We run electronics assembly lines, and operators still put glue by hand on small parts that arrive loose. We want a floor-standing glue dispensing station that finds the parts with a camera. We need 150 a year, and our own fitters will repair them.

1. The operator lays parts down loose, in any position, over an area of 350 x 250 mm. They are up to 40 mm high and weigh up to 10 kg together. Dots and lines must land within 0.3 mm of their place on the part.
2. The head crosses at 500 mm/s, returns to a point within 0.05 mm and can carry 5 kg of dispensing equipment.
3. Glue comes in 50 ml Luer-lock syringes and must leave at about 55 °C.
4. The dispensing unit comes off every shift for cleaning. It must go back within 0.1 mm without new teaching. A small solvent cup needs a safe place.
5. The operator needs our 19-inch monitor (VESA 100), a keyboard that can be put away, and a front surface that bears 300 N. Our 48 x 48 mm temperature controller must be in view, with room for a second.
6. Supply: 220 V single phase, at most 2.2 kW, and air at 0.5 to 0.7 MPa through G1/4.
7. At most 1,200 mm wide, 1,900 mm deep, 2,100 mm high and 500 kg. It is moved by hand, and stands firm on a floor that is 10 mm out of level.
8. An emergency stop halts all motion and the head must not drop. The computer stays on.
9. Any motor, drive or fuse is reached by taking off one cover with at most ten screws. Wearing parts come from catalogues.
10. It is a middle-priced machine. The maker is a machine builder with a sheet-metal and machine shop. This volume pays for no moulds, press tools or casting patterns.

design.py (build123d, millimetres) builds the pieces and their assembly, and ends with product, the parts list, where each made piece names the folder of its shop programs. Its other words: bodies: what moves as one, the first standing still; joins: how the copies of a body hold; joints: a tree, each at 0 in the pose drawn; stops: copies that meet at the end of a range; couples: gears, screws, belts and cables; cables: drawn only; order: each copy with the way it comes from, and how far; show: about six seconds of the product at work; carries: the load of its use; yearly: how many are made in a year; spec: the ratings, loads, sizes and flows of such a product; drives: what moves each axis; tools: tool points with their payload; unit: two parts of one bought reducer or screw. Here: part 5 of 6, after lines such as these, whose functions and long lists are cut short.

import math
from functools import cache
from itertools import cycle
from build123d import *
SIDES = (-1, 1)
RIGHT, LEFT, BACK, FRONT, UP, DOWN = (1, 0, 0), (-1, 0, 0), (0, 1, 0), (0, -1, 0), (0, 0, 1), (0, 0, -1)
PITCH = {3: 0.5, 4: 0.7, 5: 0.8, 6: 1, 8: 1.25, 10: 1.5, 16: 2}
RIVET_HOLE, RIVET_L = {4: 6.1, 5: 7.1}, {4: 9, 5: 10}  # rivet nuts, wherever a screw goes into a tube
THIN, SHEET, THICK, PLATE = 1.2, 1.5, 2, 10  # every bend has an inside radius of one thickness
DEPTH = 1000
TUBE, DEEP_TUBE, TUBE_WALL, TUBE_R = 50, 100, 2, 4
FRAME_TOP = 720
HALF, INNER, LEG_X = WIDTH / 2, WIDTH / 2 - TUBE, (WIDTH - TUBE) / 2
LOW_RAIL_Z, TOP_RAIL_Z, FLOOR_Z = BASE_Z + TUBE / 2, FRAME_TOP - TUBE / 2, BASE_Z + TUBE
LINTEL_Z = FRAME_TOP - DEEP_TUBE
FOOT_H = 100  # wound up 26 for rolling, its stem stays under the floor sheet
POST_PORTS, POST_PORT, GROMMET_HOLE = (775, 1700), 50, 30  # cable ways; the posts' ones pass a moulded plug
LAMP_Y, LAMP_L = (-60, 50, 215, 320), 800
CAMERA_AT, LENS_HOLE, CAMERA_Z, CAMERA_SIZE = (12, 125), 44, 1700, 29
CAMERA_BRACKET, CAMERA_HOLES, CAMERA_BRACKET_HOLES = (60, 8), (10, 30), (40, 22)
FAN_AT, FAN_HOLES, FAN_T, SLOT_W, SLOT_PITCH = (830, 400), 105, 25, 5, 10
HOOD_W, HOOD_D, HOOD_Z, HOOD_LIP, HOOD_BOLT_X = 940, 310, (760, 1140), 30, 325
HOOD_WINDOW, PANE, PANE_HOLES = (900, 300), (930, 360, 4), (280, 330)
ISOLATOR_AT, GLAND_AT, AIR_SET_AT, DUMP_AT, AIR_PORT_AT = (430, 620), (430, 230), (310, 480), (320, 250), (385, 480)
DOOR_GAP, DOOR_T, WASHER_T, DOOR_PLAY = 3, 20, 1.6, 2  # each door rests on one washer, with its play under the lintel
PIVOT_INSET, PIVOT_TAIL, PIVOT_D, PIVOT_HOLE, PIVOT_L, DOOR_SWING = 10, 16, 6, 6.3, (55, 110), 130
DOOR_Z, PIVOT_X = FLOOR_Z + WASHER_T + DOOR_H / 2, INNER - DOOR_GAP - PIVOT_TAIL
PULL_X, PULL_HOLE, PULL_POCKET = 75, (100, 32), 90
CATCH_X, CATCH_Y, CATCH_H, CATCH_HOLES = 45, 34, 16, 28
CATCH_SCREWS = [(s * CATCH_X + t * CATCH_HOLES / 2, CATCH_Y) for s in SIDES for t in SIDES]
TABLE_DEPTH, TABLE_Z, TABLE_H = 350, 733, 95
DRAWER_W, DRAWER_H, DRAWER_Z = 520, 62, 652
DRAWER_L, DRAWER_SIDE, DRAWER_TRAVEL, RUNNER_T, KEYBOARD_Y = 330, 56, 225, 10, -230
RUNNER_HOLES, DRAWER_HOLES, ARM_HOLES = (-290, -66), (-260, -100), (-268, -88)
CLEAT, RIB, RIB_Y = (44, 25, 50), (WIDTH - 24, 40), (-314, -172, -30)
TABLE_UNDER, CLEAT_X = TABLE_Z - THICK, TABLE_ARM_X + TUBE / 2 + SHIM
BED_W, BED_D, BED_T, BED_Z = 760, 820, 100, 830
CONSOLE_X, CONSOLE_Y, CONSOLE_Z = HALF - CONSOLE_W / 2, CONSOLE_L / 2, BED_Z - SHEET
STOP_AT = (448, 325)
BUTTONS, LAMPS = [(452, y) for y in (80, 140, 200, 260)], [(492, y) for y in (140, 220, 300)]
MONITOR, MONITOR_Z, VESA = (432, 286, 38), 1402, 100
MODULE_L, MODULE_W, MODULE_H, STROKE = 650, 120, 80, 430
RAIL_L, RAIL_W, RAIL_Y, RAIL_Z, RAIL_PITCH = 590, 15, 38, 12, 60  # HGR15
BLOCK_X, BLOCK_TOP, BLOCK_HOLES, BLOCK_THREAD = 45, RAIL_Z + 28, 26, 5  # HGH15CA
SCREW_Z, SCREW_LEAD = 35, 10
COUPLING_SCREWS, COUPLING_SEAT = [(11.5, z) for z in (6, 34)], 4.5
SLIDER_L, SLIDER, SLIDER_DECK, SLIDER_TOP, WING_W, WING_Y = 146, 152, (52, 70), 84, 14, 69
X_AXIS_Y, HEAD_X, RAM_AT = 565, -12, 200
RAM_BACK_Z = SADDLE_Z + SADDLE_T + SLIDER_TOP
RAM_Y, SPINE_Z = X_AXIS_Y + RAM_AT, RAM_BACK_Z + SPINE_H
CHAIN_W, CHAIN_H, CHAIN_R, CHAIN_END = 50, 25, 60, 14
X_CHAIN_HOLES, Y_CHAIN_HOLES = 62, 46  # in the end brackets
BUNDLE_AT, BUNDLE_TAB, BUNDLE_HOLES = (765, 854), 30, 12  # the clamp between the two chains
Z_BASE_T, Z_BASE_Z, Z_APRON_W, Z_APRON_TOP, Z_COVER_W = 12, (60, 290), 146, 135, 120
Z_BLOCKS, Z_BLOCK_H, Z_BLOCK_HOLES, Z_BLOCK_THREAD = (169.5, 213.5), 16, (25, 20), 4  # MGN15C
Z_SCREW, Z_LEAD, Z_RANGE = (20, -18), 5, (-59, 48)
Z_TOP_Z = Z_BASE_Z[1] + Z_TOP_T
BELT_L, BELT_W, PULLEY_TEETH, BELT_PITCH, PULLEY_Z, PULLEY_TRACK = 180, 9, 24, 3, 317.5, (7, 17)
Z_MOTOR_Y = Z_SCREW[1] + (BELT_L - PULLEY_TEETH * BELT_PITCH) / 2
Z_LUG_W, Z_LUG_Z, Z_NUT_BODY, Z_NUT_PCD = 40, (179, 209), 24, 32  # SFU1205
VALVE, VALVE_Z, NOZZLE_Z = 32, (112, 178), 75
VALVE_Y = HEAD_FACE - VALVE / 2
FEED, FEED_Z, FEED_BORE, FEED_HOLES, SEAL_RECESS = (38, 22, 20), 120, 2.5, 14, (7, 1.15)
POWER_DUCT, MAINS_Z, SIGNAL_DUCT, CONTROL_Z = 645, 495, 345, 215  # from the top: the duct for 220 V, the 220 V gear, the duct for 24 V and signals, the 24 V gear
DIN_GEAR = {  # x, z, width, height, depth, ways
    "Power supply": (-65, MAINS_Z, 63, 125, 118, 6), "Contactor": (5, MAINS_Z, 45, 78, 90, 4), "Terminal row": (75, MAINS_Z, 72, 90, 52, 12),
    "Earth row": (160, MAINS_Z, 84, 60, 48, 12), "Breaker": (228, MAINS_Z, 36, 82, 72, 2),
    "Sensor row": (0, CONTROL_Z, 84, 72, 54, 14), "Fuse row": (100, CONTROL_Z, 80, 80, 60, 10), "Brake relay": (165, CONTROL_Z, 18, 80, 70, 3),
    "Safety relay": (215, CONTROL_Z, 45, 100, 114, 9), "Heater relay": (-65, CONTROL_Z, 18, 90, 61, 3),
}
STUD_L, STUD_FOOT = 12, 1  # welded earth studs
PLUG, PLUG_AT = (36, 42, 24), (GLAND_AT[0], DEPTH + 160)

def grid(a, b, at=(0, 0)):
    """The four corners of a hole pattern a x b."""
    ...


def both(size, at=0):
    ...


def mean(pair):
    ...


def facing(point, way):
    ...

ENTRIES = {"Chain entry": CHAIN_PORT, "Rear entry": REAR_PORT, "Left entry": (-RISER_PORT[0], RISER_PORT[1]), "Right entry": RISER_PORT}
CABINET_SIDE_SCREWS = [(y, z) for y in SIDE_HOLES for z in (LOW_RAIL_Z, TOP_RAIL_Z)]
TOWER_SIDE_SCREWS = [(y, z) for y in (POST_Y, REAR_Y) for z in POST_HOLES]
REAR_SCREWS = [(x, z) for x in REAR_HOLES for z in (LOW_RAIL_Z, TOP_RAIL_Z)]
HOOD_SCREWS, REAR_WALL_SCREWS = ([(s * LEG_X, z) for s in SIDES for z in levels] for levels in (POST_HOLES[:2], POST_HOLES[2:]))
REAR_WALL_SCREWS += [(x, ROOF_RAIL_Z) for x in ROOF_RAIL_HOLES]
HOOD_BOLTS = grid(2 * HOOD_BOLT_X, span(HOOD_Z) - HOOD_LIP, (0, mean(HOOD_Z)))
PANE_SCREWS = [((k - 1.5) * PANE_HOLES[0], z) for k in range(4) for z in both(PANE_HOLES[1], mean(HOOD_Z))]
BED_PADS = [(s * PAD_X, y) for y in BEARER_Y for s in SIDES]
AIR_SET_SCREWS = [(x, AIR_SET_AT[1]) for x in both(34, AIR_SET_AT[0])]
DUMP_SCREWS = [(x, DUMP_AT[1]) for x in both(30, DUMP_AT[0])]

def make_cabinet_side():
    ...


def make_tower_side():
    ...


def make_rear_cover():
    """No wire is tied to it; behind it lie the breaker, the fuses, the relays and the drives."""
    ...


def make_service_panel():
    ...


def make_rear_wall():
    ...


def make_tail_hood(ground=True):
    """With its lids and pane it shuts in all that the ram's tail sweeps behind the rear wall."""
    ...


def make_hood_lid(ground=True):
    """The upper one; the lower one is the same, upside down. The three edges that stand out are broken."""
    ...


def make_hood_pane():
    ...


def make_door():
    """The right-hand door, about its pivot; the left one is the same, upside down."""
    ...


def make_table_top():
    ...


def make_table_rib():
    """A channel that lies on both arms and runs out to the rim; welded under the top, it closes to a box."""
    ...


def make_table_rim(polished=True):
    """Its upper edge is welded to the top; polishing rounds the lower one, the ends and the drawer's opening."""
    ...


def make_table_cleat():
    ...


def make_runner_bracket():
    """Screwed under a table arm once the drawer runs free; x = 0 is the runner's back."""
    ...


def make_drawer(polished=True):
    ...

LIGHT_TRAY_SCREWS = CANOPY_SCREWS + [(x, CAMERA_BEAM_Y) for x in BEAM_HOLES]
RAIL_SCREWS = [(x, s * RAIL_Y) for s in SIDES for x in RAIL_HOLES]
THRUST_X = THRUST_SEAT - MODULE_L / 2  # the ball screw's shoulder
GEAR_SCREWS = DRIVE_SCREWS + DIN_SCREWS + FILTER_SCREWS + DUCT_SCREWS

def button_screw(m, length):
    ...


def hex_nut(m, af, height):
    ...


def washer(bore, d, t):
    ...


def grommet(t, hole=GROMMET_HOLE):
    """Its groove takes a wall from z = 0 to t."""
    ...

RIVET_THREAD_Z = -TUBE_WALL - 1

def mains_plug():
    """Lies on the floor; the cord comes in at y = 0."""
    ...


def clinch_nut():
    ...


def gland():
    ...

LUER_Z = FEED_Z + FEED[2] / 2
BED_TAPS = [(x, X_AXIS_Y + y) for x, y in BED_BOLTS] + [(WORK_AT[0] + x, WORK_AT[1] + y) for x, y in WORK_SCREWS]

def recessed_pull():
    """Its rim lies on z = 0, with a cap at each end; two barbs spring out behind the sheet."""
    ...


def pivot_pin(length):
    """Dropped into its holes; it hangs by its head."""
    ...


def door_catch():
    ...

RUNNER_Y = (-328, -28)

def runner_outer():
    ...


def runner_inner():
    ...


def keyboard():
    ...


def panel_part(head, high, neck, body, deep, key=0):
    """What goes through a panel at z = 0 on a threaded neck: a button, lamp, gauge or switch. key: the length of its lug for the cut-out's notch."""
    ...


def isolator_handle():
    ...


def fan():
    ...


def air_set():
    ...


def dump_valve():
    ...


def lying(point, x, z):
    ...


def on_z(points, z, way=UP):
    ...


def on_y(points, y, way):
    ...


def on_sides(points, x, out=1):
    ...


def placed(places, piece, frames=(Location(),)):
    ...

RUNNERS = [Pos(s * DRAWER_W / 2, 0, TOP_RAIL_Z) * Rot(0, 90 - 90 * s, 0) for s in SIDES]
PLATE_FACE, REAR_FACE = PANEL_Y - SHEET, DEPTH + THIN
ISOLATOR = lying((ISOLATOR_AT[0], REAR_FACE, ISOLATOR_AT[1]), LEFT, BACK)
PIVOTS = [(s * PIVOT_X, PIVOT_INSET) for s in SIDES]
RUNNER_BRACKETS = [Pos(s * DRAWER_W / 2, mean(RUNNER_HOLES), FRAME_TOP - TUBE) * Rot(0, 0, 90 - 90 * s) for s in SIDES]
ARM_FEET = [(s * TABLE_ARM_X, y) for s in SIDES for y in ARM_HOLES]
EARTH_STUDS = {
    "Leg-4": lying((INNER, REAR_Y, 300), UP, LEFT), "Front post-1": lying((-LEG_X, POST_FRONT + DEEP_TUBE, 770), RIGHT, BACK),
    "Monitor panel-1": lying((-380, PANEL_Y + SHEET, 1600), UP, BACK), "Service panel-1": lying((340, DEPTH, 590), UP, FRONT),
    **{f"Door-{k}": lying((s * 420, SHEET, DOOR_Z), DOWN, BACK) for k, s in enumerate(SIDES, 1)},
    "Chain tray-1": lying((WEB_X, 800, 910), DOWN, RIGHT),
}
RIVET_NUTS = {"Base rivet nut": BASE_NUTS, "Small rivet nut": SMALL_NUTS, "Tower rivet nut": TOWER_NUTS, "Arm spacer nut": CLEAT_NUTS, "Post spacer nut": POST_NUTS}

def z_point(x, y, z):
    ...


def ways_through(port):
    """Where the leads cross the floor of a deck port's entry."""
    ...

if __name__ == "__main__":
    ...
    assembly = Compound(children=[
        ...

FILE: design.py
        *placed(on_z([STOP_AT] + BUTTONS, CONSOLE_Z, DOWN), washer(22, 29, 6)),  # Button nut
        *placed(on_z(LAMPS, BED_Z), panel_part(16, 5, 12, 11, 28)),  # Pilot lamp
        *placed(on_z(LAMPS, CONSOLE_Z, DOWN), washer(12, 17, 4)),  # Lamp nut

        *placed(RUNNER_BRACKETS, make_runner_bracket()),  # Runner bracket
        *placed(on_sides([(y, TOP_RAIL_Z) for y in RUNNER_HOLES], DRAWER_W / 2 + THICK), clinch_nut()),  # Runner nut
        *placed(on_z(ARM_FEET, FRAME_TOP - TUBE - THICK, DOWN), button_screw(5, 12)),  # Runner bracket screw

        *placed(RUNNERS, runner_outer()),  # Runner outer
        *placed(RUNNERS, runner_inner()),  # Runner inner
        *placed(on_sides([(y, TOP_RAIL_Z) for y in RUNNER_HOLES], DRAWER_W / 2 - 1.2, -1), button_screw(4, 6)),  # Runner screw
        Pos(0, -TABLE_DEPTH, DRAWER_Z) * make_drawer(),  # Drawer-1
        *placed(on_sides([(y, TOP_RAIL_Z) for y in DRAWER_HOLES], DRAWER_W / 2 - RUNNER_T - SHEET, -1), button_screw(4, 6)),  # Drawer screw
        Pos(0, KEYBOARD_Y, DRAWER_Z + SHEET) * keyboard(),  # Keyboard-1
        Pos(0, -TABLE_DEPTH, TABLE_UNDER) * make_table_top(),  # Table top-1
        *[Pos(0, y, FRAME_TOP) * make_table_rib() for y in RIB_Y],  # Table rib
        Pos(0, -TABLE_DEPTH, TABLE_Z - TABLE_H) * make_table_rim(),  # Table rim-1
        *[Pos(s * CLEAT_X, y, TABLE_UNDER) * Rot(0, 0, 90 - 90 * s) * make_table_cleat() for s in SIDES for y in ARM_HOLES],  # Table cleat
        *placed(on_sides([(y, TOP_RAIL_Z) for y in ARM_HOLES], CLEAT_X + SHEET), button_screw(5, 12)),  # Cleat screw
        *[Pos(s * PIVOT_X, PIVOT_INSET, DOOR_Z) * Rot(0, 90 - 90 * s, 0) * make_door() for s in SIDES],  # Door
        *placed(on_z(PIVOTS, FLOOR_Z), washer(6.4, 12, WASHER_T)),  # Door washer
        *placed(on_z(PIVOTS, FLOOR_Z + WASHER_T + SHEET), pivot_pin(PIVOT_L[0])),  # Door pivot
        *placed(on_z(PIVOTS, FRAME_TOP), pivot_pin(PIVOT_L[1])),  # Upper door pivot
        *placed([lying((s * PULL_X, 0, DOOR_Z), (0, 0, s), FRONT) for s in SIDES] + [lying((0, -TABLE_DEPTH, DRAWER_Z + DRAWER_H / 2), RIGHT, FRONT)], recessed_pull()),  # Recessed pull
        *[Pos(s * CATCH_X, CATCH_Y, LINTEL_Z) * door_catch() for s in SIDES],  # Door catch
        *placed(on_z(CATCH_SCREWS, LINTEL_Z - CATCH_H, DOWN), button_screw(4, 25)),  # Catch screw

        *[Pos(s * (HALF + THIN / 2), 0, 0) * make_cabinet_side() for s in SIDES],  # Cabinet side
        *placed(on_sides(CABINET_SIDE_SCREWS, HALF + THIN), button_screw(5, 12)),  # Cabinet side screw
        *[lying((s * HALF, *FAN_AT), UP, (-s, 0, 0)) * fan() for s in SIDES],  # Fan
        *placed(on_sides(grid(FAN_HOLES, FAN_HOLES, FAN_AT), HALF + THIN), button_screw(4, 30)),  # Fan screw
        *placed(on_sides(grid(FAN_HOLES, FAN_HOLES, FAN_AT), HALF - FAN_T, -1), hex_nut(4, 7, 3.2)),  # Fan nut
        *[Pos(s * (HALF + THIN / 2), 0, 0) * make_tower_side() for s in SIDES],  # Tower side
        *placed(on_sides(TOWER_SIDE_SCREWS, HALF + THIN), button_screw(5, 12)),  # Tower side screw
        Pos(0, DEPTH, 0) * make_rear_cover(),  # Rear cover-1
        Pos(0, DEPTH, 0) * make_service_panel(),  # Service panel-1
        Pos(0, DEPTH, 0) * make_rear_wall(),  # Rear wall-1
        *placed(on_y(REAR_SCREWS + REAR_WALL_SCREWS, REAR_FACE, BACK) + on_y(HOOD_SCREWS, REAR_FACE + THIN, BACK), button_screw(5, 12)),  # Rear screw
        Pos(0, REAR_FACE, 0) * make_tail_hood(),  # Tail hood-1
        *[Pos(0, REAR_FACE, z) * Rot(0, 90 - 90 * s, 0) * make_hood_lid() for s, z in zip(SIDES, HOOD_Z)],  # Hood lid
        *placed(on_y(HOOD_BOLTS, DEPTH, FRONT), button_screw(8, 12)),  # Hood bolt
        *placed(on_y(HOOD_BOLTS, REAR_FACE + THIN, BACK), hex_nut(8, 13, 6.8)),  # Hood nut
        Pos(0, REAR_FACE + HOOD_D, 0) * make_hood_pane(),  # Hood pane-1
        *placed(on_y(PANE_SCREWS, REAR_FACE + HOOD_D - THIN, FRONT), clinch_nut()),  # Pane nut
        *placed(on_y(PANE_SCREWS, REAR_FACE + HOOD_D + PANE[2], BACK), button_screw(4, 10)),  # Pane screw
        ISOLATOR * panel_part(64, 8, 22, 21, 56, THIN),  # Main switch-1
        ISOLATOR * Pos(0, 0, 6) * isolator_handle(),  # Main switch handle-1
        facing((ISOLATOR_AT[0], DEPTH, ISOLATOR_AT[1]), FRONT) * washer(22, 29, 6),  # Button nut
        facing((GLAND_AT[0], REAR_FACE, GLAND_AT[1]), BACK) * gland(),  # Cable gland-1
        facing((GLAND_AT[0], DEPTH, GLAND_AT[1]), FRONT) * hex_nut(16, 22, 5),  # Gland nut-1
        Pos(*PLUG_AT) * mains_plug(),  # Mains plug-1
        *placed(on_y([AIR_PORT_AT], REAR_FACE, FRONT), grommet(THIN)),  # Hose grommet
        Pos(AIR_SET_AT[0], REAR_FACE, AIR_SET_AT[1]) * air_set(),  # Air set-1
        Pos(DUMP_AT[0], DEPTH, DUMP_AT[1]) * dump_valve(),  # Dump valve-1
        *placed(on_y(AIR_SET_SCREWS, DEPTH, FRONT) + on_y(DUMP_SCREWS, REAR_FACE, BACK), button_screw(4, 10)),  # Air screw
    ])


# The parts list

WHITE, BLUE, BRUSHED, ANODISED = "#e6e6e0 paint", "#0b2c7c paint", "stainless steel", "aluminium"
S235, DC01, STAINLESS, ALLOY = "mild steel S235", "steel DC01", "stainless steel 304", "aluminium 6061-T6"
MADE = [
    (S235, WHITE, "Leg, Door sill, Lintel, Cross rail, Lower side rail, Upper side rail, Bearer, Crush tube, Bed pad, Table arm, Foot plate, Tower sill, Front post, Rear post, Roof rail, Canopy arm, Camera beam"),
    (S235, WHITE, "Chain tray, Chain post, Runner bracket"),
    (S235, "blackened steel", "Switch dog"),
    (DC01, WHITE, "Floor, Deck, Roof, Cabinet side, Tower side, Rear cover, Service panel, Rear wall, Tail hood, Hood lid, Console, Monitor panel, Light tray, Module cover, Z cover"),
    (DC01, BLUE, "Door, Canopy fascia, Canopy top, Canopy rim"),
    (STAINLESS, BRUSHED, "Table top, Table rim, Table rib, Table cleat, Drawer, Left console top, Right console top, Heater plate, Lifting insert, Cleaning cup, Feed block, Z motor plate, Z bearing cap, Bearing collar, Z collar, Nut shim"),
    (STAINLESS, "chrome", "Air plate"),
    ("aluminium 6063-T6", "#e4e6e8 paint", "X base, Y base"),
    (ALLOY, ANODISED, "Drive block, End block, Motor bracket, Slider, Nut housing, Saddle, Z base, Z top, Z foot, Z slide, Head plate, Syringe clamp, Cleaning stand, Diffuser post, Camera bracket"),
    (ALLOY, "#23272e anodised aluminium", "Work plate"),
    ("galvanised steel DX51D", "zinc steel", "Backplate"),
    ("acrylic", "white plastic", "Diffuser"),
    ("acrylic", "clear", "Hood pane"),
    ("FR4", "green plastic", "Interface board"),
]
STANDARD = {  # on the axes, the head and the fans, screws and nuts go in with medium threadlocker
    "ISO4762 M3x6": "Switch screw", "ISO4762 M3x10": "Clamp fixing screw", "ISO4762 M3x12": "Z rail screw, Z cap screw, Coupling screw, Camera screw",
    "ISO4762 M3x20": "Z block screw", "ISO4762 M3x45": "Feed screw",
    "ISO4762 M4x8": "Z motor screw", "ISO4762 M4x12": "Z plate screw, Head screw", "ISO4762 M4x16": "Rail screw, Z foot screw, Clamp screw",
    "ISO4762 M4x20": "Z nut screw",
    "ISO4762 M4x25": "Block screw", "ISO4762 M4x40": "Valve screw", "ISO4762 M5x12": "Hub screw", "ISO4762 M5x16": "Housing screw",
    "ISO4762 M5x20": "Nut screw, Bracket screw, Z top screw",
    "ISO4762 M6x12": "Caster screw", "ISO4762 M6x16": "Motor screw, Saddle screw, Ram bolt", "ISO4762 M6x20": "Work screw, Module bolt",
    "ISO4762 M6x30": "End screw", "ISO4762 M6x35": "Wing bolt",
    "ISO4762 M10x80": "Bed bolt, Tower bolt", "ISO7380 M3x6": "Z cover screw, Board screw", "ISO7380 M3x20": "Dog screw", "ISO7380 M4x6": "Drawer screw, Runner screw",
    "ISO7380 M4x8": "Module cover screw, Instrument screw, Gear screw, PC screw, Console top screw, Stand screw",
    "ISO7380 M4x10": "Monitor screw, Lamp screw, Post screw, Air screw, Pane screw", "ISO7380 M4x12": "Chain screw, Diffuser screw, Bundle screw",
    "ISO7380 M4x25": "Catch screw", "ISO7380 M4x30": "Fan screw",
    "ISO7380 M5x10": "Ram screw, Earth screw",
    "ISO7380 M5x12": "Floor screw, Deck screw, Tray screw, Panel screw, Light tray screw, Canopy screw, Roof screw, Backplate screw, Console screw, Cleat screw, "
                     "Cabinet side screw, Tower side screw, Rear screw, Runner bracket screw",
    "ISO7380 M5x20": "Camera bracket screw", "ISO7380 M8x12": "Hood bolt", "ISO4026 M4x4": "Push screw", "ISO4032 M8": "Hood nut",
    "ISO4026 M3x5": "Pulley set screw", "ISO4032 M4": "Fan nut", "ISO4032 M5": "Earth nut, Stud nut", "ISO4032 M10": "Tower nut", "ISO4032 M16": "Foot nut",
    "NYLON M6": "Door washer", "ISO2338 4x10": "Z dowel, Head dowel", "ISO2338 6x16": "Saddle dowel, Ram dowel", "ISO2338 8x16": "Work dowel", "ISO2338 8x20": "Module dowel",
    "CLINCH M4": "Floor nut, Panel nut, Console nut, Gear nut, Runner nut, Pane nut", "STANDOFF M3x12": "Board standoff",
    "ORING 4x1.5": "Feed seal", "GLAND M16": "Cable gland",
    "BEARING 6000": "Tail inner ring, Tail outer ring", "BEARING 626": "Z tail inner ring, Z tail outer ring",
}


def thread(d, start, way, length, male=False, pitch=None):
    return {"male": male, "d": d, "pitch": pitch or PITCH[d], "from": list(start), "to": list(Vector(start) + Vector(way) * length)}


def unit(name, material, finish, grams, *threads):
    return {"bought": name, "material": material, "finish": finish, "grams": grams, **({"threads": list(threads)} if threads else {})}


def neck(d, pitch=1):
    return thread(d, (0, 0, 0), DOWN, 14, True, pitch)


def ring_nut(d, height, grams, pitch=1, material="PA6", finish="black plastic"):
    return unit(f"panel nut M{d}x{pitch}", material, finish, grams, thread(d, (0, 0, 0), UP, height, False, pitch))


GUIDE, Z_GUIDE = "linear guide HGR15 x 590 with two HGH15CA blocks", "linear guide MGN15 x 195 with two MGN15C blocks"
BALL_SCREW, Z_BALL_SCREW = "ball screw SFU1610 C5, machined ends", "ball screw SFU1205 C5, machined ends"
SERVO, Z_SERVO = "AC servo motor 400 W 220 V 1.27 Nm 3000 rpm, 80 frame, 17-bit encoder", "AC servo motor 100 W 220 V 0.32 Nm 3000 rpm, 40 frame, 17-bit encoder, 24 V brake"
JET_VALVE, SYRINGE = "pneumatic jet valve, nozzle heater 24 V 50 W with PT100 and thermal fuse, solenoid 24 V", "syringe 50 ml, Luer lock, with piston and air cap"
RUNNER = f"ball slide 27 x 300, travel {DRAWER_TRAVEL}, with end stop and hold-in detent 20 N"
X_CHAIN, Y_CHAIN = (f"drag chain 18 x 38 R60, {links} links, with shelves and strain-relief end brackets" for links in (16, 25))
X_CHAIN_THREADS, Y_CHAIN_THREADS = ([thread(4, (CHAIN_END, y, -CHAIN_H / 2), UP, 11) for y in both(spread)] for spread in (X_CHAIN_HOLES, Y_CHAIN_HOLES))
BOUGHT = {
    "Granite bed": unit("granite surface plate 760 x 820 x 100, grade 0, with thread inserts", "granite", "#353b48 paint", 168000,
                        *[thread(6, (x, y, 0), DOWN, 18) for x, y in BED_TAPS], *[thread(10, (x, y, -BED_T), UP, 26) for x, y in BED_PADS]),
    "Calibration dot": unit("ceramic calibration disc 14 x 1", "ceramic", "white plastic", 1),
    "Levelling foot": unit("levelling foot M16 x 80, 70 base", "steel", "zinc steel", 390, thread(16, (0, 0, FOOT_H), DOWN, 70, True)),
    **{name: unit("hardened clamping washer DIN 6340 M10", "steel", "blackened steel", 16) for name in ("Bed washer", "Tower washer")},
    "Caster fork": unit("swivel caster 50, plate 64 x 64", "steel", "blackened steel", 330),
    "Caster wheel": unit("swivel caster 50, plate 64 x 64", "PA6", "black plastic", 70),
    "Guide rail": unit(GUIDE, "steel", "steel", 855),
    "Guide block": unit(GUIDE, "steel", "blackened steel", 180, *[thread(4, (x, y, BLOCK_TOP - RAIL_Z), DOWN, BLOCK_THREAD)
        for x, y in grid(BLOCK_HOLES, BLOCK_HOLES)]),
    "Z rail": unit(Z_GUIDE, "steel", "steel", 205),
    "Z block": unit(Z_GUIDE, "steel", "steel", 59, *[thread(3, (x, y, Z_BLOCK_H), DOWN, Z_BLOCK_THREAD) for x, y in grid(*Z_BLOCK_HOLES[::-1])]),
    "Ball screw": unit(BALL_SCREW, "steel", "steel", 980, thread(12, (THRUST_X - 34, 0, 0), RIGHT, 12, True, 1)),
    "Ball nut": unit(BALL_SCREW, "steel", "steel", 230),
    "Z ball screw": unit(Z_BALL_SCREW, "steel", "steel", 196, thread(8, (0, 0, PULLEY_Z), DOWN, 10, True, 1)),
    "Z ball nut": unit(Z_BALL_SCREW, "steel", "steel", 125),
    "Thrust inner ring": unit("angular contact bearing 7001", "steel", "steel", 7), "Thrust outer ring": unit("angular contact bearing 7001", "steel", "steel", 14),
    "Z thrust inner ring": unit("angular contact bearing 708", "steel", "steel", 4), "Z thrust outer ring": unit("angular contact bearing 708", "steel", "steel", 8),
    "Tail circlip": unit("circlip DIN 471, 10 x 1", "spring steel", "blackened steel", 0.4),
    "Z tail circlip": unit("circlip DIN 471, 6 x 0.7", "spring steel", "blackened steel", 0.1),
    "Thrust shim": unit("shim DIN 988, 20 x 28 x 0.5", "steel", "steel", 1.2), "Z shim": unit("shim DIN 988, 16 x 22 x 0.5", "steel", "steel", 0.7),
    "Locknut": unit("bearing locknut RN12 M12x1", "steel", "blackened steel", 14, thread(12, (0, 0, 0), UP, 8, False, 1)),
    "Z locknut": unit("bearing locknut RN8 M8x1", "steel", "blackened steel", 7, thread(8, (0, 0, 0), UP, 6.5, False, 1)),
    "Coupling": unit("clamping double-disc coupling 34 x 40, bores 14 and 10, 6 Nm", "aluminium", "aluminium", 85,
        *[thread(3, (x, -0.75, z), FRONT, 11) for x, z in COUPLING_SCREWS]),
    "Servo stator": unit(SERVO, "aluminium", "#16181c paint", 1650), "Servo rotor": unit(SERVO, "steel", "steel", 450),
    "Z servo stator": unit(Z_SERVO, "aluminium", "#16181c paint", 600), "Z servo rotor": unit(Z_SERVO, "steel", "steel", 110),
    "Screw pulley": unit("timing pulley HTD 3M 24 teeth, bore 6", "aluminium", "aluminium", 16, thread(3, (3, 0, 3), RIGHT, 6)),
    "Motor pulley": unit("timing pulley HTD 3M 24 teeth, bore 8", "aluminium", "aluminium", 15, thread(3, (4, 0, 3), RIGHT, 5)),
    "Z belt": unit("timing belt HTD 180-3M-9", "rubber", "black rubber", 4),
    "Buffer": unit("urethane buffer 12 x 17, steel stud M4", "TPU", "black rubber", 3, thread(4, (0, 0, 0), DOWN, 7, True)),
    "Z buffer": unit("urethane buffer 10 x 7, steel stud M4", "TPU", "black rubber", 2, thread(4, (0, 0, 0), DOWN, 7, True)),
    "Proximity switch": unit("inductive proximity switch 24 V NPN, flat type, range 4 on steel", "PBT-GF30", "#2b5fa8 plastic", 15),
    "Sensor hub": unit("sensor distribution box, 6 ports, 24 V", "PBT-GF30", "dark grey plastic", 45),
    "Cable clip": unit("screw-down cable clip", "PA6", "black plastic", 2),
    "Bundle clamp": unit("two-part cable clamp 36 x 14, rubber lined", "PA6", "black plastic", 18, *[thread(4, (0, 0, z), RIGHT, 11) for z in both(BUNDLE_HOLES)]),
    "X chain fixed run": unit(X_CHAIN, "PA6", "black plastic", 210, *X_CHAIN_THREADS),
    "X chain moving run": unit(X_CHAIN, "PA6", "black plastic", 90, *X_CHAIN_THREADS),
    "Y chain fixed run": unit(Y_CHAIN, "PA6", "#14161c plastic", 260, *Y_CHAIN_THREADS),
    "Y chain moving run": unit(Y_CHAIN, "PA6", "#14161c plastic", 200, *Y_CHAIN_THREADS),
    "Diamond pin": unit("diamond locating pin 4 x 10, hardened and ground, shank m6, head 3.98", "steel", "steel", 1),
    "Valve body": unit(JET_VALVE, "stainless steel", "stainless steel", 420, *[thread(3, (-VALVE / 2, y, FEED_Z), RIGHT, 9) for y in both(FEED_HOLES)]),
    "Valve needle": unit(JET_VALVE, "stainless steel", "stainless steel", 12), "Stroke knob": unit(JET_VALVE, "aluminium", "#22242c paint", 60),
    "Valve solenoid": unit(JET_VALVE, "PA6", "#1f2a44 plastic", 95), "Nozzle heater": unit(JET_VALVE, "brass", "brass", 55),
    "Valve air fitting": unit(JET_VALVE, "PBT-GF30", "black plastic", 6),
    "Luer adapter": unit("Luer lock adapter M6, sealed", "stainless steel", "stainless steel", 9, thread(6, (0, 0, 0), DOWN, 6, True),
        thread(7.8, (0, 0, 13), DOWN, 6, True, 2.5)),
    "Syringe barrel": unit(SYRINGE, "PP", "clear", 16, thread(7.8, (0, 0, LUER_Z + 7), UP, 6, False, 2.5)),
    "Syringe piston": unit(SYRINGE, "HDPE", "#1b9be0 plastic", 3), "Syringe air cap": unit(SYRINGE, "acetal (POM)", "#1f9a45 plastic", 14),
    "Monitor": unit("LCD monitor 19 inch 220 V 20 W, VESA 100", "ABS", "#3c424e plastic", 1500, *[thread(4, (x, 0, z), FRONT, 10) for x, z in grid(VESA, VESA)]),
    "Monitor screen": unit("LCD monitor 19 inch 220 V 20 W, VESA 100", "glass", "#1658f0 plastic", 1200),
    "Temperature controller": unit("PID temperature controller 48 x 48, 24 V, with pulse output for a solid-state relay", "PC", "#25282e plastic", 130),
    "Controller display": unit("PID temperature controller 48 x 48, 24 V, with pulse output for a solid-state relay", "PC", "#7a1f2a plastic", 2),
    "Pressure gauge": unit("panel pressure gauge 40, 0 to 1 MPa", "steel", "chrome", 70, neck(40)),
    "Gauge dial": unit("panel pressure gauge 40, 0 to 1 MPa", "aluminium", "white paint", 3),
    "Gauge nut": ring_nut(40, 6, 4),
    "Air regulator": unit("precision air regulator 0 to 0.7 MPa, panel mount", "aluminium", "#d8dade paint", 150, thread(28, (0, 0, 8), DOWN, 8, True, 1.5)),
    "Regulator nut": ring_nut(28, 6, 9, 1.5, "aluminium", "aluminium"),
    "Canopy guard": unit("self-adhesive sponge rubber angle 26 x 26 x 10, 2.2 m", "rubber", "black rubber", 530),
    "LED bar": unit("LED light bar 800, 24 V 12 W", "aluminium", "white plastic", 190, *[thread(4, (x, 0, 0), DOWN, 10) for x in both(LAMP_L - 20)]),
    "Camera": unit("industrial camera 10 megapixel, 1/2.3 inch, GigE with PoE, C-mount", "aluminium", "black paint", 68,
        thread(25.4, (0, 0, 0), UP, 5, False, 0.794), *[thread(3, (0, CAMERA_SIZE / 2, z), FRONT, 6) for z in CAMERA_HOLES]),
    "Lens": unit("C-mount lens 8 mm", "aluminium", "black paint", 95, thread(25.4, (0, 0, 0), UP, 4, True, 0.794)),
    "Servo drive": unit("AC servo drive 220 V 2.6 A, 7.8 A peak, with quick-stop input, two-channel STO and brake output", "PC-ABS", "#2f3238 plastic", 900),
    "DIN rail": unit("DIN rail 35 x 7.5 x 360", "steel", "zinc steel", 120),
    "Wiring duct": unit("slotted wiring duct 60 x 60 x 780", "PVC", "grey plastic", 240), "Duct lid": unit("lid for wiring duct 60 x 780", "PVC", "grey plastic", 120),
    "Mains filter": unit("mains filter 250 V 16 A", "steel", "zinc steel", 210),
    "Breaker": unit("circuit breaker 2 pole C10", "PA6", "white plastic", 220), "Contactor": unit("contactor 18 A with mirror contact, coil 24 V", "PA6", "dark grey plastic", 480),
    "Safety relay": unit("safety relay, two channels, 24 V, manual reset, 3 instant and 3 delayed contacts, delay set to 0.3 s", "PA6", "yellow plastic", 360),
    "Brake relay": unit("coupling relay, coil 24 V, contact 24 V 3 A with varistor", "PA6", "grey plastic", 70),
    "Heater relay": unit("solid-state relay for DIN rail, input 4 to 32 V DC 12 mA, output 24 V DC 6 A", "PA6", "dark grey plastic", 70),
    "Power supply": unit("power supply 220 V to 24 V 10 A", "aluminium", "aluminium", 1000),
    "Terminal row": unit("three-level L, N, PE terminal blocks 2.5 mm2, 12 ways in two bridged groups, end clamps", "PA6", "grey plastic", 260),
    "Earth row": unit("earth terminal blocks 2.5 mm2, 12 ways, end clamps", "PA6", "#7fb321 plastic", 150),
    "Fuse row": unit("two-level terminal blocks, 10 ways, each with a fuse for 24 V and a clamp for 0 V", "PA6", "dark grey plastic", 210),
    "Sensor row": unit("three-level sensor terminal blocks, 14 ways, each with 24 V, 0 V and a signal", "PA6", "grey plastic", 170),
    "Industrial PC": unit("industrial PC 220 V 150 W with 4-axis motion card and PoE port", "steel", "#30343a paint", 6500),
    "Keyboard": unit("wireless keyboard with touch pad", "ABS", "black plastic", 420),
    "Emergency stop": unit("emergency stop button 22, two closed contacts", "PA6", "#f2c21a plastic", 45, neck(22)),
    "Emergency stop head": unit("emergency stop button 22, two closed contacts", "PA6", "#e02820 plastic", 12),
    "Push button": unit("push button 22, 24 V", "PA6", "#1c2230 plastic", 28, neck(22)),
    "Button cap": unit("push button 22, 24 V", "stainless steel", "stainless steel", 4),
    "Button nut": ring_nut(22, 6, 2),
    "Pilot lamp": unit("pilot lamp 12, 24 V", "PC", "#d9574a plastic", 6, neck(12)), "Lamp nut": ring_nut(12, 4, 1),
    "Main switch": unit("rotary main switch 2 pole 20 A", "PA6", "#f2c21a plastic", 110, neck(22)),
    "Main switch handle": unit("rotary main switch 2 pole 20 A", "PA6", "#e02820 plastic", 20),
    **{name: unit(f"open grommet {d} x {t:g}", "rubber", "black rubber", d / 10)
        for name, d, t in (("Post grommet", POST_PORT, TUBE_WALL), ("Panel grommet", GROMMET_HOLE, SHEET), ("Hose grommet", GROMMET_HOLE, THIN))},
    **{name: unit(f"split cable entry 70 x 60 with strain relief, IP54, {len(ways_through(port))} ways", "rubber", "black rubber", 28) for name, port in ENTRIES.items()},
    "Tray grommet": unit("edge grommet for a port 44 x 46 x 3", "rubber", "black rubber", 4),
    "Deck grommet": unit("edge grommet for a port 70 x 60 x 1.5", "rubber", "black rubber", 5),
    "Backplate grommet": unit("edge grommet for a port 120 x 50 x 2", "rubber", "black rubber", 7),
    **{name: {**unit(f"rivet nut M{m}, {head} head", "steel", "zinc steel", m / 3, thread(m, (0, 0, RIVET_THREAD_Z), DOWN, RIVET_L[m] + RIVET_THREAD_Z)), "set": True}
        for name, (m, head) in zip(RIVET_NUTS, ((5, "thin"), (4, "thin"), (5, "thin"), (5, "flat"), (5, "flat")))},
    **{name: unit("serrated earth ring lug M5, 2.5 mm2", "brass", "brass", 1) for name in ("Earth lug", "Stud lug")},
    "Earth stud": unit("weld stud ISO 13918 M5 x 12", "steel", "steel", 2, thread(5, (0, 0, STUD_FOOT), UP, STUD_L - STUD_FOOT, True)),
    "Mains plug": unit("moulded mains plug with earth, 250 V 10 A", "PVC", "black plastic", 45),
    "Gland nut": ring_nut(16, 5, 2, 1.5),
    "Air set": unit("air filter regulator G1/4, 1 MPa", "aluminium", "#c9ccd0 paint", 330,
        *[thread(4, (x - AIR_SET_AT[0], 0, 0), BACK, 10) for x, z in AIR_SET_SCREWS]),
    "Dump valve": unit("3/2 solenoid dump valve G1/4, 24 V 3 W", "aluminium", "#c9ccd0 paint", 220,
        *[thread(4, (x - DUMP_AT[0], 0, 0), FRONT, 10) for x, z in DUMP_SCREWS]),
    "Fan": unit("axial fan 120 x 25, 24 V 4 W", "PBT-GF30", "black plastic", 170),
    "Runner outer": unit(RUNNER, "steel", "zinc steel", 110),
    "Runner inner": unit(RUNNER, "steel", "zinc steel", 100, *[thread(4, (-RUNNER_T, y, 0), RIGHT, 6) for y in DRAWER_HOLES]),
    "Recessed pull": unit("snap-in recessed pull 109 x 42", "ABS", "#c9cbd0 plastic", 16),
    **{name: unit(f"loose hinge pin with head 6 x {length}", "steel", "zinc steel", round(length / 4.3)) for name, length in zip(("Door pivot", "Upper door pivot"), PIVOT_L)},
    "Door catch": unit("magnetic door catch 40 N", "ABS", "white plastic", 25),
}
PIECES = {
    **{name: {"folder": name.lower().replace(" ", "_"), "material": material, "finish": finish} for material, finish, names in MADE for name in names.split(", ")},
    **{name: {"bought": size} for size, names in STANDARD.items() for name in names.split(", ")},
    **BOUGHT,
}


def each(name, count, batch=0):
    """The names of count copies; batch 1 is the next count."""
    return [f"{name}-{batch * count + k + 1}" for k in range(count)]


def one(names, number=1):
    return [f"{name}-{number}" for name in names.split(", ")]


def joined(first, others, how):
    return [[first, other, how] for other in others]


def paired(firsts, others, how):
    return [[first, other, how] for first, other in zip(firsts, others)]


def earthing(host):
    """Its stud, lug and nut."""
    return one("Earth stud, Stud lug, Stud nut", list(EARTH_STUDS).index(host) + 1)


def rivet_nuts(name):
    """Each copy, with its tube and its place."""
    nuts = [(host, at) for host, places in RIVET_NUTS[name].items() for at in places]
    return [(copy, *nut) for copy, nut in zip(each(name, len(nuts)), nuts)]


# What moves as one. Module 0 is X, module 1 is Y.

def module_housing(k):
    counts = {"Guide rail": 2, "Rail screw": 20, "Drive block": 1, "End block": 1, "End screw": 4, "Push screw": 4, "Buffer": 2, "Thrust outer ring": 2, "Thrust shim": 1,
        "Tail outer ring": 1, "Motor bracket": 1,
              "Bracket screw": 4, "Servo stator": 1, "Motor screw": 4, "Module cover": 1, "Module cover screw": 4, "Proximity switch": 3, "Switch screw": 3}
    return [copy for name, count in counts.items() for copy in each(name, count, k)]


def module_spindle(k):
    return one("Ball screw, Tail inner ring, Tail circlip, Bearing collar, Locknut, Coupling, Servo rotor", k + 1) + each("Thrust inner ring", 2,
        k) + each("Coupling screw", 2, k)


BODIES = {
    "frame": ["Leg-1"],
    "x screw": module_spindle(0),
    "carriage": [*each("Slider", 2), *each("Guide block", 8), *each("Block screw", 32), *each("Nut housing", 2), *each("Housing screw", 8),
                 *each("Ball nut", 2), *each("Nut screw", 8), *one("Saddle, Chain tray, X chain moving run, Y chain fixed run"),
                 *each("Saddle screw", 4), *each("Wing bolt", 4), *each("Tray screw", 4), *each("Chain screw", 2, 1), *each("Chain screw", 2, 2),
                 *each("Nut shim", 2), *each("Saddle dowel", 4), *each("Switch dog", 2), *each("Dog screw", 4),
                 *one("Tray grommet, Bundle clamp"), *each("Bundle screw", 2), *earthing("Chain tray-1")],
    "ram": [*module_housing(1), *one("Y base, Chain post, Sensor hub, Y chain moving run"), *one("Earth lug, Earth screw", 2),
            *each("Cable clip", 2), *each("Ram screw", 4), *each("Hub screw", 2), *each("Chain screw", 2, 3), *each("Ram bolt", 4),
            *one("Z base, Z rail, Z foot, Z tail outer ring, Z top, Z shim, Z bearing cap, Z motor plate, Z servo stator, Z belt, Z cover"),
            *each("Z rail screw", 5), *each("Z foot screw", 2), *each("Z top screw", 3), *each("Z thrust outer ring", 2), *each("Z cap screw", 2),
            *each("Z buffer", 2), *each("Z plate screw", 2), *each("Z motor screw", 2), *each("Z cover screw", 4),
            *each("Proximity switch", 2, 3), *each("Switch screw", 2, 3), *each("Ram dowel", 2), *each("Z dowel", 4)],
    "y screw": module_spindle(1),
    "z screw": one("Z ball screw, Z tail inner ring, Z tail circlip, Z collar, Z locknut, Screw pulley, Pulley set screw") + each("Z thrust inner ring", 2),
    "z rotor": one("Z servo rotor, Motor pulley") + ["Pulley set screw-2"],
    "head": [*one("Z slide, Z ball nut, Head plate, Syringe clamp, Clamp screw, Syringe barrel, Syringe piston, Syringe air cap"),
             *one("Valve body, Stroke knob, Valve solenoid, Nozzle heater, Valve air fitting, Feed block, Feed seal, Luer adapter"),
             *each("Z block", 2), *each("Z block screw", 8), *each("Z nut screw", 4), *each("Head screw", 4),
             *each("Clamp fixing screw", 2), *each("Valve screw", 2), *each("Feed screw", 2), *each("Head dowel", 3), "Diamond pin-1", "Switch dog-3", *each("Dog screw", 2, 2)],
    "needle": ["Valve needle-1"],
    "left door": one("Door, Recessed pull, Door pivot") + earthing("Door-1"),
    "right door": one("Door, Recessed pull, Door pivot", 2) + earthing("Door-2"),
    "drawer": [*one("Drawer, Keyboard"), "Recessed pull-3", *each("Runner inner", 2), *each("Drawer screw", 4)],
}

DECK_LINERS = ["Deck grommet-1", *[f"{name}-1" for name in ENTRIES]]
JOINS = [
    # MIG fillet welds: base frame and tower
    *[join for rail in ("Door sill-1", "Lintel-1") for join in joined(rail, each("Leg", 2), "weld")],
    *[join for rail in each("Cross rail", 2) for join in joined(rail, each("Leg", 2, 1), "weld")],
    *[join for k in (1, 2) for rail in one("Lower side rail, Upper side rail", k) for join in joined(rail, [f"Leg-{k}", f"Leg-{k + 2}"], "weld")],
    *joined("Cross rail-3", each("Lower side rail", 2), "weld"),
    *[join for k in (0, 1) for join in joined(f"Bearer-{k + 1}", each("Upper side rail", 2) + each("Bed pad", 2, k), "weld")],
    *paired(each("Crush tube", 10), sorted(2 * each("Bearer", 2) + 3 * each("Upper side rail", 2)), "weld"),
    *joined("Lintel-1", each("Table arm", 2), "weld"),
    *joined("Door sill-1", each("Foot plate", 2), "weld"), *joined("Cross rail-1", each("Foot plate", 2, 1), "weld"),
    *paired(each("Foot plate", 4), 2 * each("Lower side rail", 2), "weld"),
    *[join for k in (1, 2) for rail in one("Tower sill, Roof rail", k) for join in joined(rail, one("Front post, Rear post", k), "weld")],
    *joined("Cross rail-4", each("Front post", 2) + each("Canopy arm", 2), "weld"), *joined("Cross rail-5", each("Rear post", 2), "weld"),
    *joined("Camera beam-1", each("Canopy arm", 2), "weld"),
    # TIG seams, ground flush; the ribs and cleats are stitch welded
    *joined("Canopy fascia-1", one("Canopy top, Canopy rim"), "weld"), *joined("Tail hood-1", each("Hood lid", 2), "weld"),
    *joined("Table top-1", ["Table rim-1", *each("Table rib", 3), *each("Table cleat", 4)], "weld"),
    # Stud welds, made before the coat
    *paired(EARTH_STUDS, each("Earth stud", len(EARTH_STUDS)), "weld"),
    # Cold joins
    *[[copy, host, "crimp"] for name in RIVET_NUTS for copy, host, at in rivet_nuts(name)],
    *joined("Granite bed-1", each("Lifting insert", 4) + each("Work dowel", 2) + each("Module dowel", 2), "glue"), ["Work plate-1", "Calibration dot-1", "glue"],
    *joined("Canopy guard-1", one("Canopy fascia, Canopy rim"), "glue"),
    *paired(each("Pressure gauge", 2), each("Gauge dial", 2), "glue"),  # the dial is fixed in its gauge by the gauge's maker
    *joined("Floor-1", each("Floor nut", 4), "press"), *joined("Monitor panel-1", each("Panel nut", 12), "press"),
    *joined("Tail hood-1", each("Pane nut", 8), "press"), *paired(sorted(2 * each("Runner bracket", 2)), each("Runner nut", 4), "press"),
    *joined("Saddle-1", each("Saddle dowel", 4), "press"), *joined("End block-2", each("Ram dowel", 2), "press"),
    *joined("Z base-1", each("Z dowel", 4), "press"), *joined("Head plate-1", [*each("Head dowel", 3), "Diamond pin-1"], "press"),
    *joined("Console-1", each("Console nut", 4), "press"), *joined("Console-2", each("Console nut", 4, 1), "press"),
    *joined("Backplate-1", each("Board standoff", 4) + each("Gear nut", len(GEAR_SCREWS)), "press"),
    *paired(each("Tail circlip", 2), each("Ball screw", 2), "snap"), ["Z tail circlip-1", "Z ball screw-1", "snap"],
    *paired(each("Coupling", 2), each("Ball screw", 2), "clamp"), *paired(each("Coupling", 2), each("Servo rotor", 2), "clamp"),
    ["Syringe clamp-1", "Syringe barrel-1", "clamp"],
    *paired(each("Recessed pull", 3), [*each("Door", 2), "Drawer-1"], "snap"), ["Temperature controller-1", "Heater plate-1", "snap"],
    # A rubber grommet is squeezed through its hole and springs out behind it
    *joined("Deck-1", DECK_LINERS, "snap"), ["Backplate grommet-1", "Backplate-1", "snap"], ["Tray grommet-1", "Chain tray-1", "snap"],
    *paired(each("Post grommet", 4), sorted(2 * each("Front post", 2)), "snap"), ["Panel grommet-1", "Monitor panel-1", "snap"],
    ["Hose grommet-1", "Service panel-1", "snap"],
    *[["DIN rail-1" if z == MAINS_Z else "DIN rail-2", f"{name}-1", "snap"] for name, (x, z, *sizes) in DIN_GEAR.items()],
    *paired(each("Duct lid", 2), each("Wiring duct", 2), "snap"),
    *paired(each("Door pivot", 2), each("Door", 2), "rests"), *paired(each("Upper door pivot", 2), 2 * ["Lintel-1"], "rests"),
    ["Keyboard-1", "Drawer-1", "rests"], ["Cleaning cup-1", "Cleaning stand-1", "rests"],
]


X_RANGE = [s * STROKE / 2 - HEAD_X for s in SIDES]
Y_RANGE = [RAM_AT - STROKE / 2, RAM_AT + STROKE / 2]
NOZZLE = z_point(0, VALVE_Y, NOZZLE_Z)
JOINTS = [
    {"name": "x", "type": "slide", "on": "frame", "moves": "carriage", "at": [HEAD_X, X_AXIS_Y, BED_Z + SCREW_Z], "axis": RIGHT, "range": X_RANGE},
    {"name": "x screw", "type": "hinge", "on": "frame", "moves": "x screw", "at": [THRUST_X, X_AXIS_Y, BED_Z + SCREW_Z], "axis": RIGHT},
    {"name": "y", "type": "slide", "on": "carriage", "moves": "ram", "at": [HEAD_X, X_AXIS_Y, RAM_BACK_Z - SCREW_Z], "axis": FRONT, "range": Y_RANGE},
    {"name": "y screw", "type": "hinge", "on": "ram", "moves": "y screw", "at": [HEAD_X, RAM_Y - THRUST_X, RAM_BACK_Z - SCREW_Z], "axis": FRONT},
    {"name": "z", "type": "slide", "on": "ram", "moves": "head", "at": z_point(*Z_SCREW, mean(Z_LUG_Z)), "axis": UP, "range": Z_RANGE},
    {"name": "z screw", "type": "hinge", "on": "ram", "moves": "z screw", "at": z_point(*Z_SCREW, Z_BASE_Z[1]), "axis": UP},
    {"name": "z rotor", "type": "hinge", "on": "ram", "moves": "z rotor", "at": z_point(Z_SCREW[0], Z_MOTOR_Y, Z_TOP_Z), "axis": UP},
    {"name": "needle", "type": "slide", "on": "head", "moves": "needle", "at": z_point(0, VALVE_Y, FEED_Z), "axis": UP, "range": [0, 1]},
    *[{"name": name, "type": "hinge", "on": "frame", "moves": name, "at": [s * PIVOT_X, PIVOT_INSET, DOOR_Z], "axis": [0, 0, s], "range": [0, DOOR_SWING]}
        for s, name in zip(SIDES, ("left door", "right door"))],
    {"name": "drawer", "type": "slide", "on": "frame", "moves": "drawer", "at": [0, mean(RUNNER_Y), TOP_RAIL_Z], "axis": FRONT, "range": [0, DRAWER_TRAVEL]},
]


def thrust(torque, lead, efficiency):
    """Newtons at the slide from N m at the motor."""
    return round(2 * math.pi * torque / lead * 1000 * efficiency)


# The order of assembly

def put(names, way=UP, travel=60):
    return {"put": names.split(", ") if isinstance(names, str) else names, "from": list(way), "travel": travel}


def lead_in(names, *moves):
    return {"put": names.split(", ") if isinstance(names, str) else names, "path": [list(move) for move in moves]}


def rail_screws(screws, covered, blocks, way, shift):
    """The screws under the blocks go in last, with the blocks pushed along the rail."""
    hidden = [screw for screw, under in zip(screws, covered) if under]
    return [put([screw for screw in screws if screw not in hidden], way), {**put(hidden, way), "aside": {block: list(shift) for block in blocks}}]


def group(name, *steps):
    return {"group": name, "steps": list(steps)}


def each_side(name, count, travel=30, out=1):
    return [put(each(name, count, k), (s * out, 0, 0), travel) for k, s in enumerate(SIDES)]


def out_of(at):
    return tuple(round(v) for v in Plane(at).z_dir)

def set_nuts(name):
    """One step for each way that they come from."""
    ways = {}
    for copy, host, at in rivet_nuts(name):
        ways.setdefault(out_of(at), []).append(copy)
    return [put(copies, way, 20) for way, copies in ways.items()]


def earth_steps(host):
    return [put(copy, out_of(EARTH_STUDS[host]), 20) for copy in earthing(host)]


def module_steps(k, slider, up, along):
    """From the rails to the cover; up and along are the module's own z and x."""
    back, n = -Vector(along), k + 1
    return [
        *[put([f"Guide rail-{2 * k + r + 1}", *each("Guide block", 2, 2 * k + r)], up) for r in (0, 1)],
        *rail_screws(each("Rail screw", 20, k), [abs(x - slider) < SLIDER / 2 + 5 for x, y in RAIL_SCREWS], each("Guide block", 4, k), up,
            Vector(along) * -math.copysign(SLIDER + 20, slider)),
        group(f"slider {n}", put(one("Nut housing", n)), put(one("Ball screw, Ball nut", n), back, 700), put(each("Nut screw", 4, k), back, 30),
              put(one("Nut shim", n), up, 10), put(one("Slider", n), up), put(each("Housing screw", 4, k), up),
              put(one("Switch dog", n), -Vector(up), 20), put(each("Dog screw", 2, k), -Vector(up), 30)),
        put([f"@slider {n}"], up, 90), put(each("Block screw", 16, k), up),
        group(f"drive end {n}", put(one("Drive block", n)), put([f"Buffer-{2 * k + 1}"], along, 20)), put([f"@drive end {n}"], back, 80),
        group(f"far end {n}", put(one("End block", n)), put([f"Buffer-{2 * k + 2}"], back, 20)), put([f"@far end {n}"], along, 60),
        put(each("Push screw", 4, k), Vector(along).cross(Vector(up)), 20), put(each("End screw", 4, k), up, 90),
        *[put(one("Thrust inner ring, Thrust outer ring", 2 * k + r), back, 70) for r in (1, 2)],
        put(one("Tail inner ring, Tail outer ring", n), along, 30), put(one("Tail circlip", n), along, 20), put(one("Bearing collar, Thrust shim", n), back),
        put(one("Locknut", n), back),
        put(one("Motor bracket", n), back), put(each("Bracket screw", 4, k), back, 90), put(one("Coupling", n), back, 70),
        put(one("Module cover", n), up, 30), put(each("Module cover screw", 4, k), up, 20),
    ]


def switch_steps(k, side):
    return [put(each("Proximity switch", 3, k), side, 30), put(each("Switch screw", 3, k), side, 30)]


def motor_steps(k, up, back):
    return [put(one("Servo stator, Servo rotor", k + 1), back, 40), put(each("Motor screw", 4, k), back, 130), put(each("Coupling screw", 2, k), up)]


ORDER = [
    put("Leg-1"), put("Door sill-1, Lintel-1", RIGHT), put("Leg-2", RIGHT),
    put(each("Lower side rail", 2) + each("Upper side rail", 2), BACK), put(each("Leg", 2, 1), BACK), put(each("Cross rail", 2), BACK),
    put("Cross rail-3", DOWN), put(each("Bearer", 2)), put(each("Crush tube", 10)), put(each("Bed pad", 4)), put(each("Table arm", 2), FRONT),
    put(each("Foot plate", 4), DOWN),
    *earth_steps("Leg-4"), *set_nuts("Base rivet nut"), *set_nuts("Small rivet nut"), *set_nuts("Arm spacer nut"),
    *[put(one("Caster fork, Caster wheel", k), DOWN) for k in (1, 2, 3, 4)], put(each("Caster screw", 16), DOWN, 80),
    *[step for k in (1, 2, 3, 4) for step in (group(f"foot {k}", put(one("Levelling foot", k)), put(one("Foot nut", k), UP, 70)), put([f"@foot {k}"], DOWN))],
    group("floor", put("Floor-1"), put(each("Floor nut", 4), DOWN, 10)), lead_in("@floor", (0, 0, 5), (0, DEPTH, 0)), put(each("Floor screw", 8), UP, 20),
    group("backplate", put("Backplate-1"), put(each("Board standoff", 4) + each("Gear nut", len(GEAR_SCREWS)), FRONT, 20), put("Backplate grommet-1", BACK, 20)),
    lead_in("@backplate", (0, 50, 0), (0, 0, 620)),
    put(each("Backplate screw", 4), BACK, 20), put(each("Backplate screw", 4, 1), UP, 20),
    put("Deck-1"), put(each("Deck screw", 8), UP, 20), put(DECK_LINERS, UP, 20),
    group("bed", put("Granite bed-1"), put(each("Lifting insert", 2), FRONT), put(each("Lifting insert", 2, 1), BACK)), put("@bed"),
    put(each("Bed washer", 4), DOWN, 20), put(each("Bed bolt", 4), DOWN, 90),
    put(each("Work dowel", 2)), put("Work plate-1"), put(each("Work screw", 4)), put("Calibration dot-1", UP, 10),

    put("X base-1"), put(each("Module bolt", 8)), put(each("Module dowel", 2)), *module_steps(0, HEAD_X, UP, RIGHT), *switch_steps(0, BACK), put("Earth lug-3", BACK, 20),
    put("Earth screw-3", BACK, 20),
    group("saddle", put("Saddle-1"), put(each("Saddle dowel", 2), DOWN, 20), put(each("Saddle dowel", 2, 1), UP, 20)), put("@saddle"), put(each("Saddle screw", 4)),
    group("y module", put("Y base-1"), *switch_steps(1, LEFT), *module_steps(1, RAM_AT, DOWN, FRONT), *motor_steps(1, DOWN, BACK)), put("@y module"), put(each("Wing bolt", 4), UP, 100),
    put(each("Ram dowel", 2), FRONT, 20),

    group("z plate", put("Z base-1"), put(each("Z dowel", 2), FRONT, 20), put(each("Z dowel", 2, 1), UP, 20), put(["Z rail-1", *each("Z block", 2)], FRONT),
          *[{**put(screws, FRONT), "aside": {block: [0, 0, end] for block in each("Z block", 2)}}  # the blocks are pushed to the rail's other end
            for screws, end in zip((each("Z rail screw", 5)[3:], each("Z rail screw", 3)), Z_RANGE)],
          put("Z foot-1", FRONT), put(each("Z foot screw", 2), BACK, 30), put("Z buffer-1", UP, 15)),
    put("@z plate", FRONT), put(each("Ram bolt", 4), FRONT), put(each("Proximity switch", 2, 3), FRONT), put(each("Switch screw", 2, 3), FRONT),
    group("z slide", put("Z slide-1"), put("Switch dog-3", RIGHT, 20), put(each("Dog screw", 2, 2), RIGHT, 30)), put("@z slide", FRONT), put(each("Z block screw", 8), FRONT),
    group("z spindle", put("Z ball screw-1, Z ball nut-1"), put("Z tail inner ring-1, Z tail outer ring-1", DOWN, 30), put("Z tail circlip-1", DOWN, 20)),
    put("@z spindle", UP, 220), put(each("Z nut screw", 4), UP, 120),
    group("z top", put("Z top-1"), put("Z shim-1", DOWN, 30), put(one("Z thrust inner ring, Z thrust outer ring", 2), DOWN, 30),
        put(one("Z thrust inner ring, Z thrust outer ring"), DOWN, 30),
          put("Z bearing cap-1", DOWN, 20), put(each("Z cap screw", 2), DOWN, 20), put("Z buffer-2", DOWN, 20)),
    put("@z top"), put(each("Z top screw", 3)), put("Z collar-1"), put("Z locknut-1"), put("Screw pulley-1"), put("Pulley set screw-1", RIGHT, 20),
    group("z motor", put("Z motor plate-1"), put("Z servo stator-1, Z servo rotor-1", DOWN), put(each("Z motor screw", 2), DOWN, 120), put("Motor pulley-1"),
        put("Pulley set screw-2", RIGHT, 20)),
    put("@z motor", UP, 150),
    {"put": ["Z belt-1"], "in_place": "wound"},  # an endless belt, lifted over the flanges while the motor plate is pushed forward
    put(each("Z plate screw", 2)),
    put("Z cover-1", UP, 220), *each_side("Z cover screw", 2),
    group("head plate", put("Head plate-1"), put(each("Head dowel", 2), BACK, 20), put("Head dowel-3, Diamond pin-1", FRONT, 20),
        put("Syringe clamp-1", FRONT), put(each("Clamp fixing screw", 2), BACK, 20)), put("@head plate", FRONT),
    put(each("Head screw", 4), FRONT),
    group("valve", put(one("Valve body, Valve needle, Stroke knob, Valve solenoid, Nozzle heater, Valve air fitting")), put("Feed seal-1", LEFT, 10),
        put("Feed block-1", LEFT, 20),
          put(each("Feed screw", 2), LEFT), put("Luer adapter-1", UP, 20)),
    put("@valve", FRONT), put(each("Valve screw", 2), FRONT), put(one("Syringe barrel, Syringe piston, Syringe air cap"), UP, 80), put("Clamp screw-1", LEFT, 30),

    group("tray", put("Chain tray-1"), *earth_steps("Chain tray-1"), put("Tray grommet-1", UP, 20), put("Bundle clamp-1", RIGHT), put(each("Bundle screw", 2), LEFT, 20),
        put("Y chain fixed run-1, Y chain moving run-1"), put(each("Chain screw", 2, 2), DOWN, 20)),
    put("X chain fixed run-1, X chain moving run-1", UP, 160), lead_in(each("Chain screw", 2), (0, 0, -70), (0, 200, 0)),
    put("@tray", UP, 160), put(each("Tray screw", 4), UP, 20), put(each("Chain screw", 2, 1), UP, 20),
    put("Chain post-1", UP, 80), put(each("Cable clip", 2)), put(each("Ram screw", 4), UP, 20), put(each("Chain screw", 2, 3), UP, 20), put("Sensor hub-1"),
    put(each("Hub screw", 2), UP, 30),
    put("Earth lug-2", UP, 20), put("Earth screw-2", UP, 20),

    group("tower", put("Tower sill-1"), put(one("Front post, Rear post")), put("Roof rail-1"), put("Cross rail-4, Cross rail-5", RIGHT),
        put(one("Front post, Rear post", 2), RIGHT),
          put("Roof rail-2"), put("Tower sill-2", DOWN), put(each("Canopy arm", 2), FRONT), put("Camera beam-1"),
          *earth_steps("Front post-1"), *set_nuts("Tower rivet nut"), *set_nuts("Post spacer nut")),
    put("@tower", UP, 520), put(each("Tower washer", 6), UP, 20), *[lead_in(each("Tower bolt", 3, k), (0, 0, 90), (100 * s, 0, 0)) for k, s in enumerate(SIDES)],
    put(each("Tower washer", 6, 1), DOWN, 30), put(each("Tower nut", 6), DOWN, 30),
    *each_side("Post grommet", 2, out=-1), *motor_steps(0, UP, LEFT),
    group("heater plate", put("Heater plate-1"), put("Temperature controller-1, Controller display-1", FRONT, 80)),
    group("air plate", put("Air plate-1"), *[put(one("Pressure gauge, Gauge dial", k), FRONT) for k in (1, 2)], put(each("Gauge nut", 2), BACK),
          put(each("Air regulator", 2), BACK), put(each("Regulator nut", 2), FRONT)),
    group("panel", put("Monitor panel-1"), *earth_steps("Monitor panel-1"), put(each("Panel nut", 12), BACK, 10), put("Panel grommet-1", FRONT, 20),
        put("Monitor-1, Monitor screen-1", FRONT), put(each("Monitor screw", 4), BACK, 20),
          put("@heater plate", FRONT, 90), put("@air plate", FRONT, 90), put(each("Instrument screw", 12), FRONT, 20)),
    *each_side("Panel screw", 3, out=-1), put("@panel", FRONT, 120),  # the screws are started first, and tightened once the panel hangs on them
    group("camera", put("Camera bracket-1"), put("Camera-1", FRONT), put(each("Camera screw", 2), BACK, 20), put("Lens-1", DOWN, 20)),
    put("@camera", FRONT), put(each("Camera bracket screw", 4), FRONT, 30),
    group("lights", put("Light tray-1"), put(each("LED bar", 4), DOWN), put(each("Lamp screw", 8), UP, 20), put(each("Diffuser post", 6), DOWN),
          put(each("Post screw", 6), UP, 20)),
    put("@lights", DOWN, 180), put(each("Light tray screw", len(LIGHT_TRAY_SCREWS)), DOWN, 180),
    group("canopy", put("Canopy fascia-1"), put("Canopy top-1"), put("Canopy rim-1", DOWN)), put("@canopy", FRONT, 620), put(each("Canopy screw", 4), UP, 20),
    put("Diffuser-1", DOWN, 20), put(each("Diffuser screw", 6), DOWN, 20), put("Canopy guard-1", DOWN, 30), put("Roof-1"), put(each("Roof screw", 8), UP, 20),

    put("Interface board-1", BACK), put(each("Board screw", 4), BACK, 20),
    lead_in(each("Wiring duct", 2), (0, 100, 0), (0, 0, -20), (0, 240, 0)),
    put([*each("Servo drive", 3), *each("DIN rail", 2), "Mains filter-1"], BACK, 340), put(each("Gear screw", len(GEAR_SCREWS)), BACK, 20),
    put([f"{name}-1" for name in DIN_GEAR], BACK), lead_in(each("Duct lid", 2), (0, 140, 0), (0, 0, -20), (0, 140, 0)),
    put("Earth lug-1", BACK, 20), put("Earth screw-1", BACK, 20), put("Earth nut-1", FRONT, 20), put("Industrial PC-1", UP, 30), put(each("PC screw", 4), UP, 20),

    put(each("Door catch", 2), DOWN), put(each("Catch screw", 4), DOWN, 30),
    *[step for k in (1, 2) for step in (put(one("Door washer", k), UP, 30), group(f"door {k}", put(one("Door", k)), *earth_steps(f"Door-{k}")),
        put([f"@door {k}"], FRONT))],
    *[lead_in(one("Door pivot", k), (0, 0, 75), (0, 100, 0), (120 * s, 0, 0)) for k, s in enumerate(SIDES, 1)],
    put(each("Upper door pivot", 2), UP, 120), put(each("Recessed pull", 2), FRONT, 30),

    *[step for k, s in enumerate(SIDES) for step in (
        group(f"console {k + 1}", put(one("Console", k + 1)), put(each("Console nut", 2, 2 * k), DOWN, 120),
              lead_in(each("Console nut", 2, 2 * k + 1), (0, 0, -30), (-60 * s, 0, 0), (0, 0, -90))), put([f"@console {k + 1}"], UP, 120))],
    put(each("Console screw", 4), UP, 130),
    group("left top", put("Left console top-1"), put("Cleaning stand-1"), put(each("Cleaning cup", 2)), put(each("Stand screw", 3), DOWN, 20)),
    put("@left top"),
    group("right top", put("Right console top-1"), put("Emergency stop-1, Emergency stop head-1"), *[put(one("Push button, Button cap", k)) for k in (1, 2, 3, 4)],
        put(each("Pilot lamp", 3)),
          put(each("Button nut", 5), DOWN), put(each("Lamp nut", 3), DOWN)),
    put("@right top"), *[lead_in(each("Console top screw", 4, k), (0, 0, 70), (160 * s, 0, 0)) for k, s in enumerate(SIDES)],

    *[step for k, s in enumerate(SIDES) for step in (
        group(f"runner {k + 1}", put(one("Runner bracket", k + 1)), put(each("Runner nut", 2, k), (s, 0, 0), 10),
              put(one("Runner outer, Runner inner", k + 1), (-s, 0, 0)), put(each("Runner screw", 2, k), (-s, 0, 0), 30)), put([f"@runner {k + 1}"], DOWN))],
    put(each("Runner bracket screw", 4), DOWN, 20),
    put("Drawer-1"), *each_side("Drawer screw", 2, out=-1), put("Recessed pull-3", FRONT, 30), put("Keyboard-1", UP, 80),
    group("table", put("Table top-1"), put("Table rim-1", DOWN), put(each("Table rib", 3) + each("Table cleat", 4), DOWN)), put("@table", FRONT, 380),
    *each_side("Cleat screw", 2),

    *[step for k, s in enumerate(SIDES) for step in (
        group(f"side {k + 1}", put(one("Cabinet side", k + 1)), put(one("Fan", k + 1), (-s, 0, 0)), put(each("Fan screw", 4, k), (s, 0, 0), 40),
            put(each("Fan nut", 4, k), (-s, 0, 0), 20)),
        put([f"@side {k + 1}"], (s, 0, 0)))],
    *each_side("Cabinet side screw", 6), *each_side("Tower side", 1), *each_side("Tower side screw", 8),
    group("service panel", put("Service panel-1"), *earth_steps("Service panel-1"), put("Main switch-1, Main switch handle-1", BACK, 70),
        put("Button nut-6", FRONT, 70), put("Cable gland-1", BACK, 20), put("Gland nut-1", FRONT, 20),
          put("Hose grommet-1", BACK, 20), put("Air set-1", BACK), put(each("Air screw", 2), FRONT, 20), put("Dump valve-1", FRONT),
          put(each("Air screw", 2, 1), BACK, 20)),
    put("@service panel", BACK, 80), put("Rear cover-1", BACK),
    group("hood", put("Tail hood-1"), put(each("Pane nut", 8), FRONT, 10), put("Hood lid-1", DOWN), put("Hood lid-2")),
    group("rear wall", put("Rear wall-1"), put("@hood", BACK), put(each("Hood bolt", 4), FRONT, 20),
        *[lead_in(each("Hood nut", 4)[k::2], (0, 20, 0), (0, 0, -60 * s), (0, HOOD_D, 0)) for k, s in enumerate(SIDES)]),
    put("@rear wall", BACK, 320), put(each("Rear screw", len(REAR_SCREWS + REAR_WALL_SCREWS + HOOD_SCREWS)), BACK, 20),
    put("Hood pane-1", BACK, 20), put(each("Pane screw", 8), BACK, 20), put("Mains plug-1"),
]
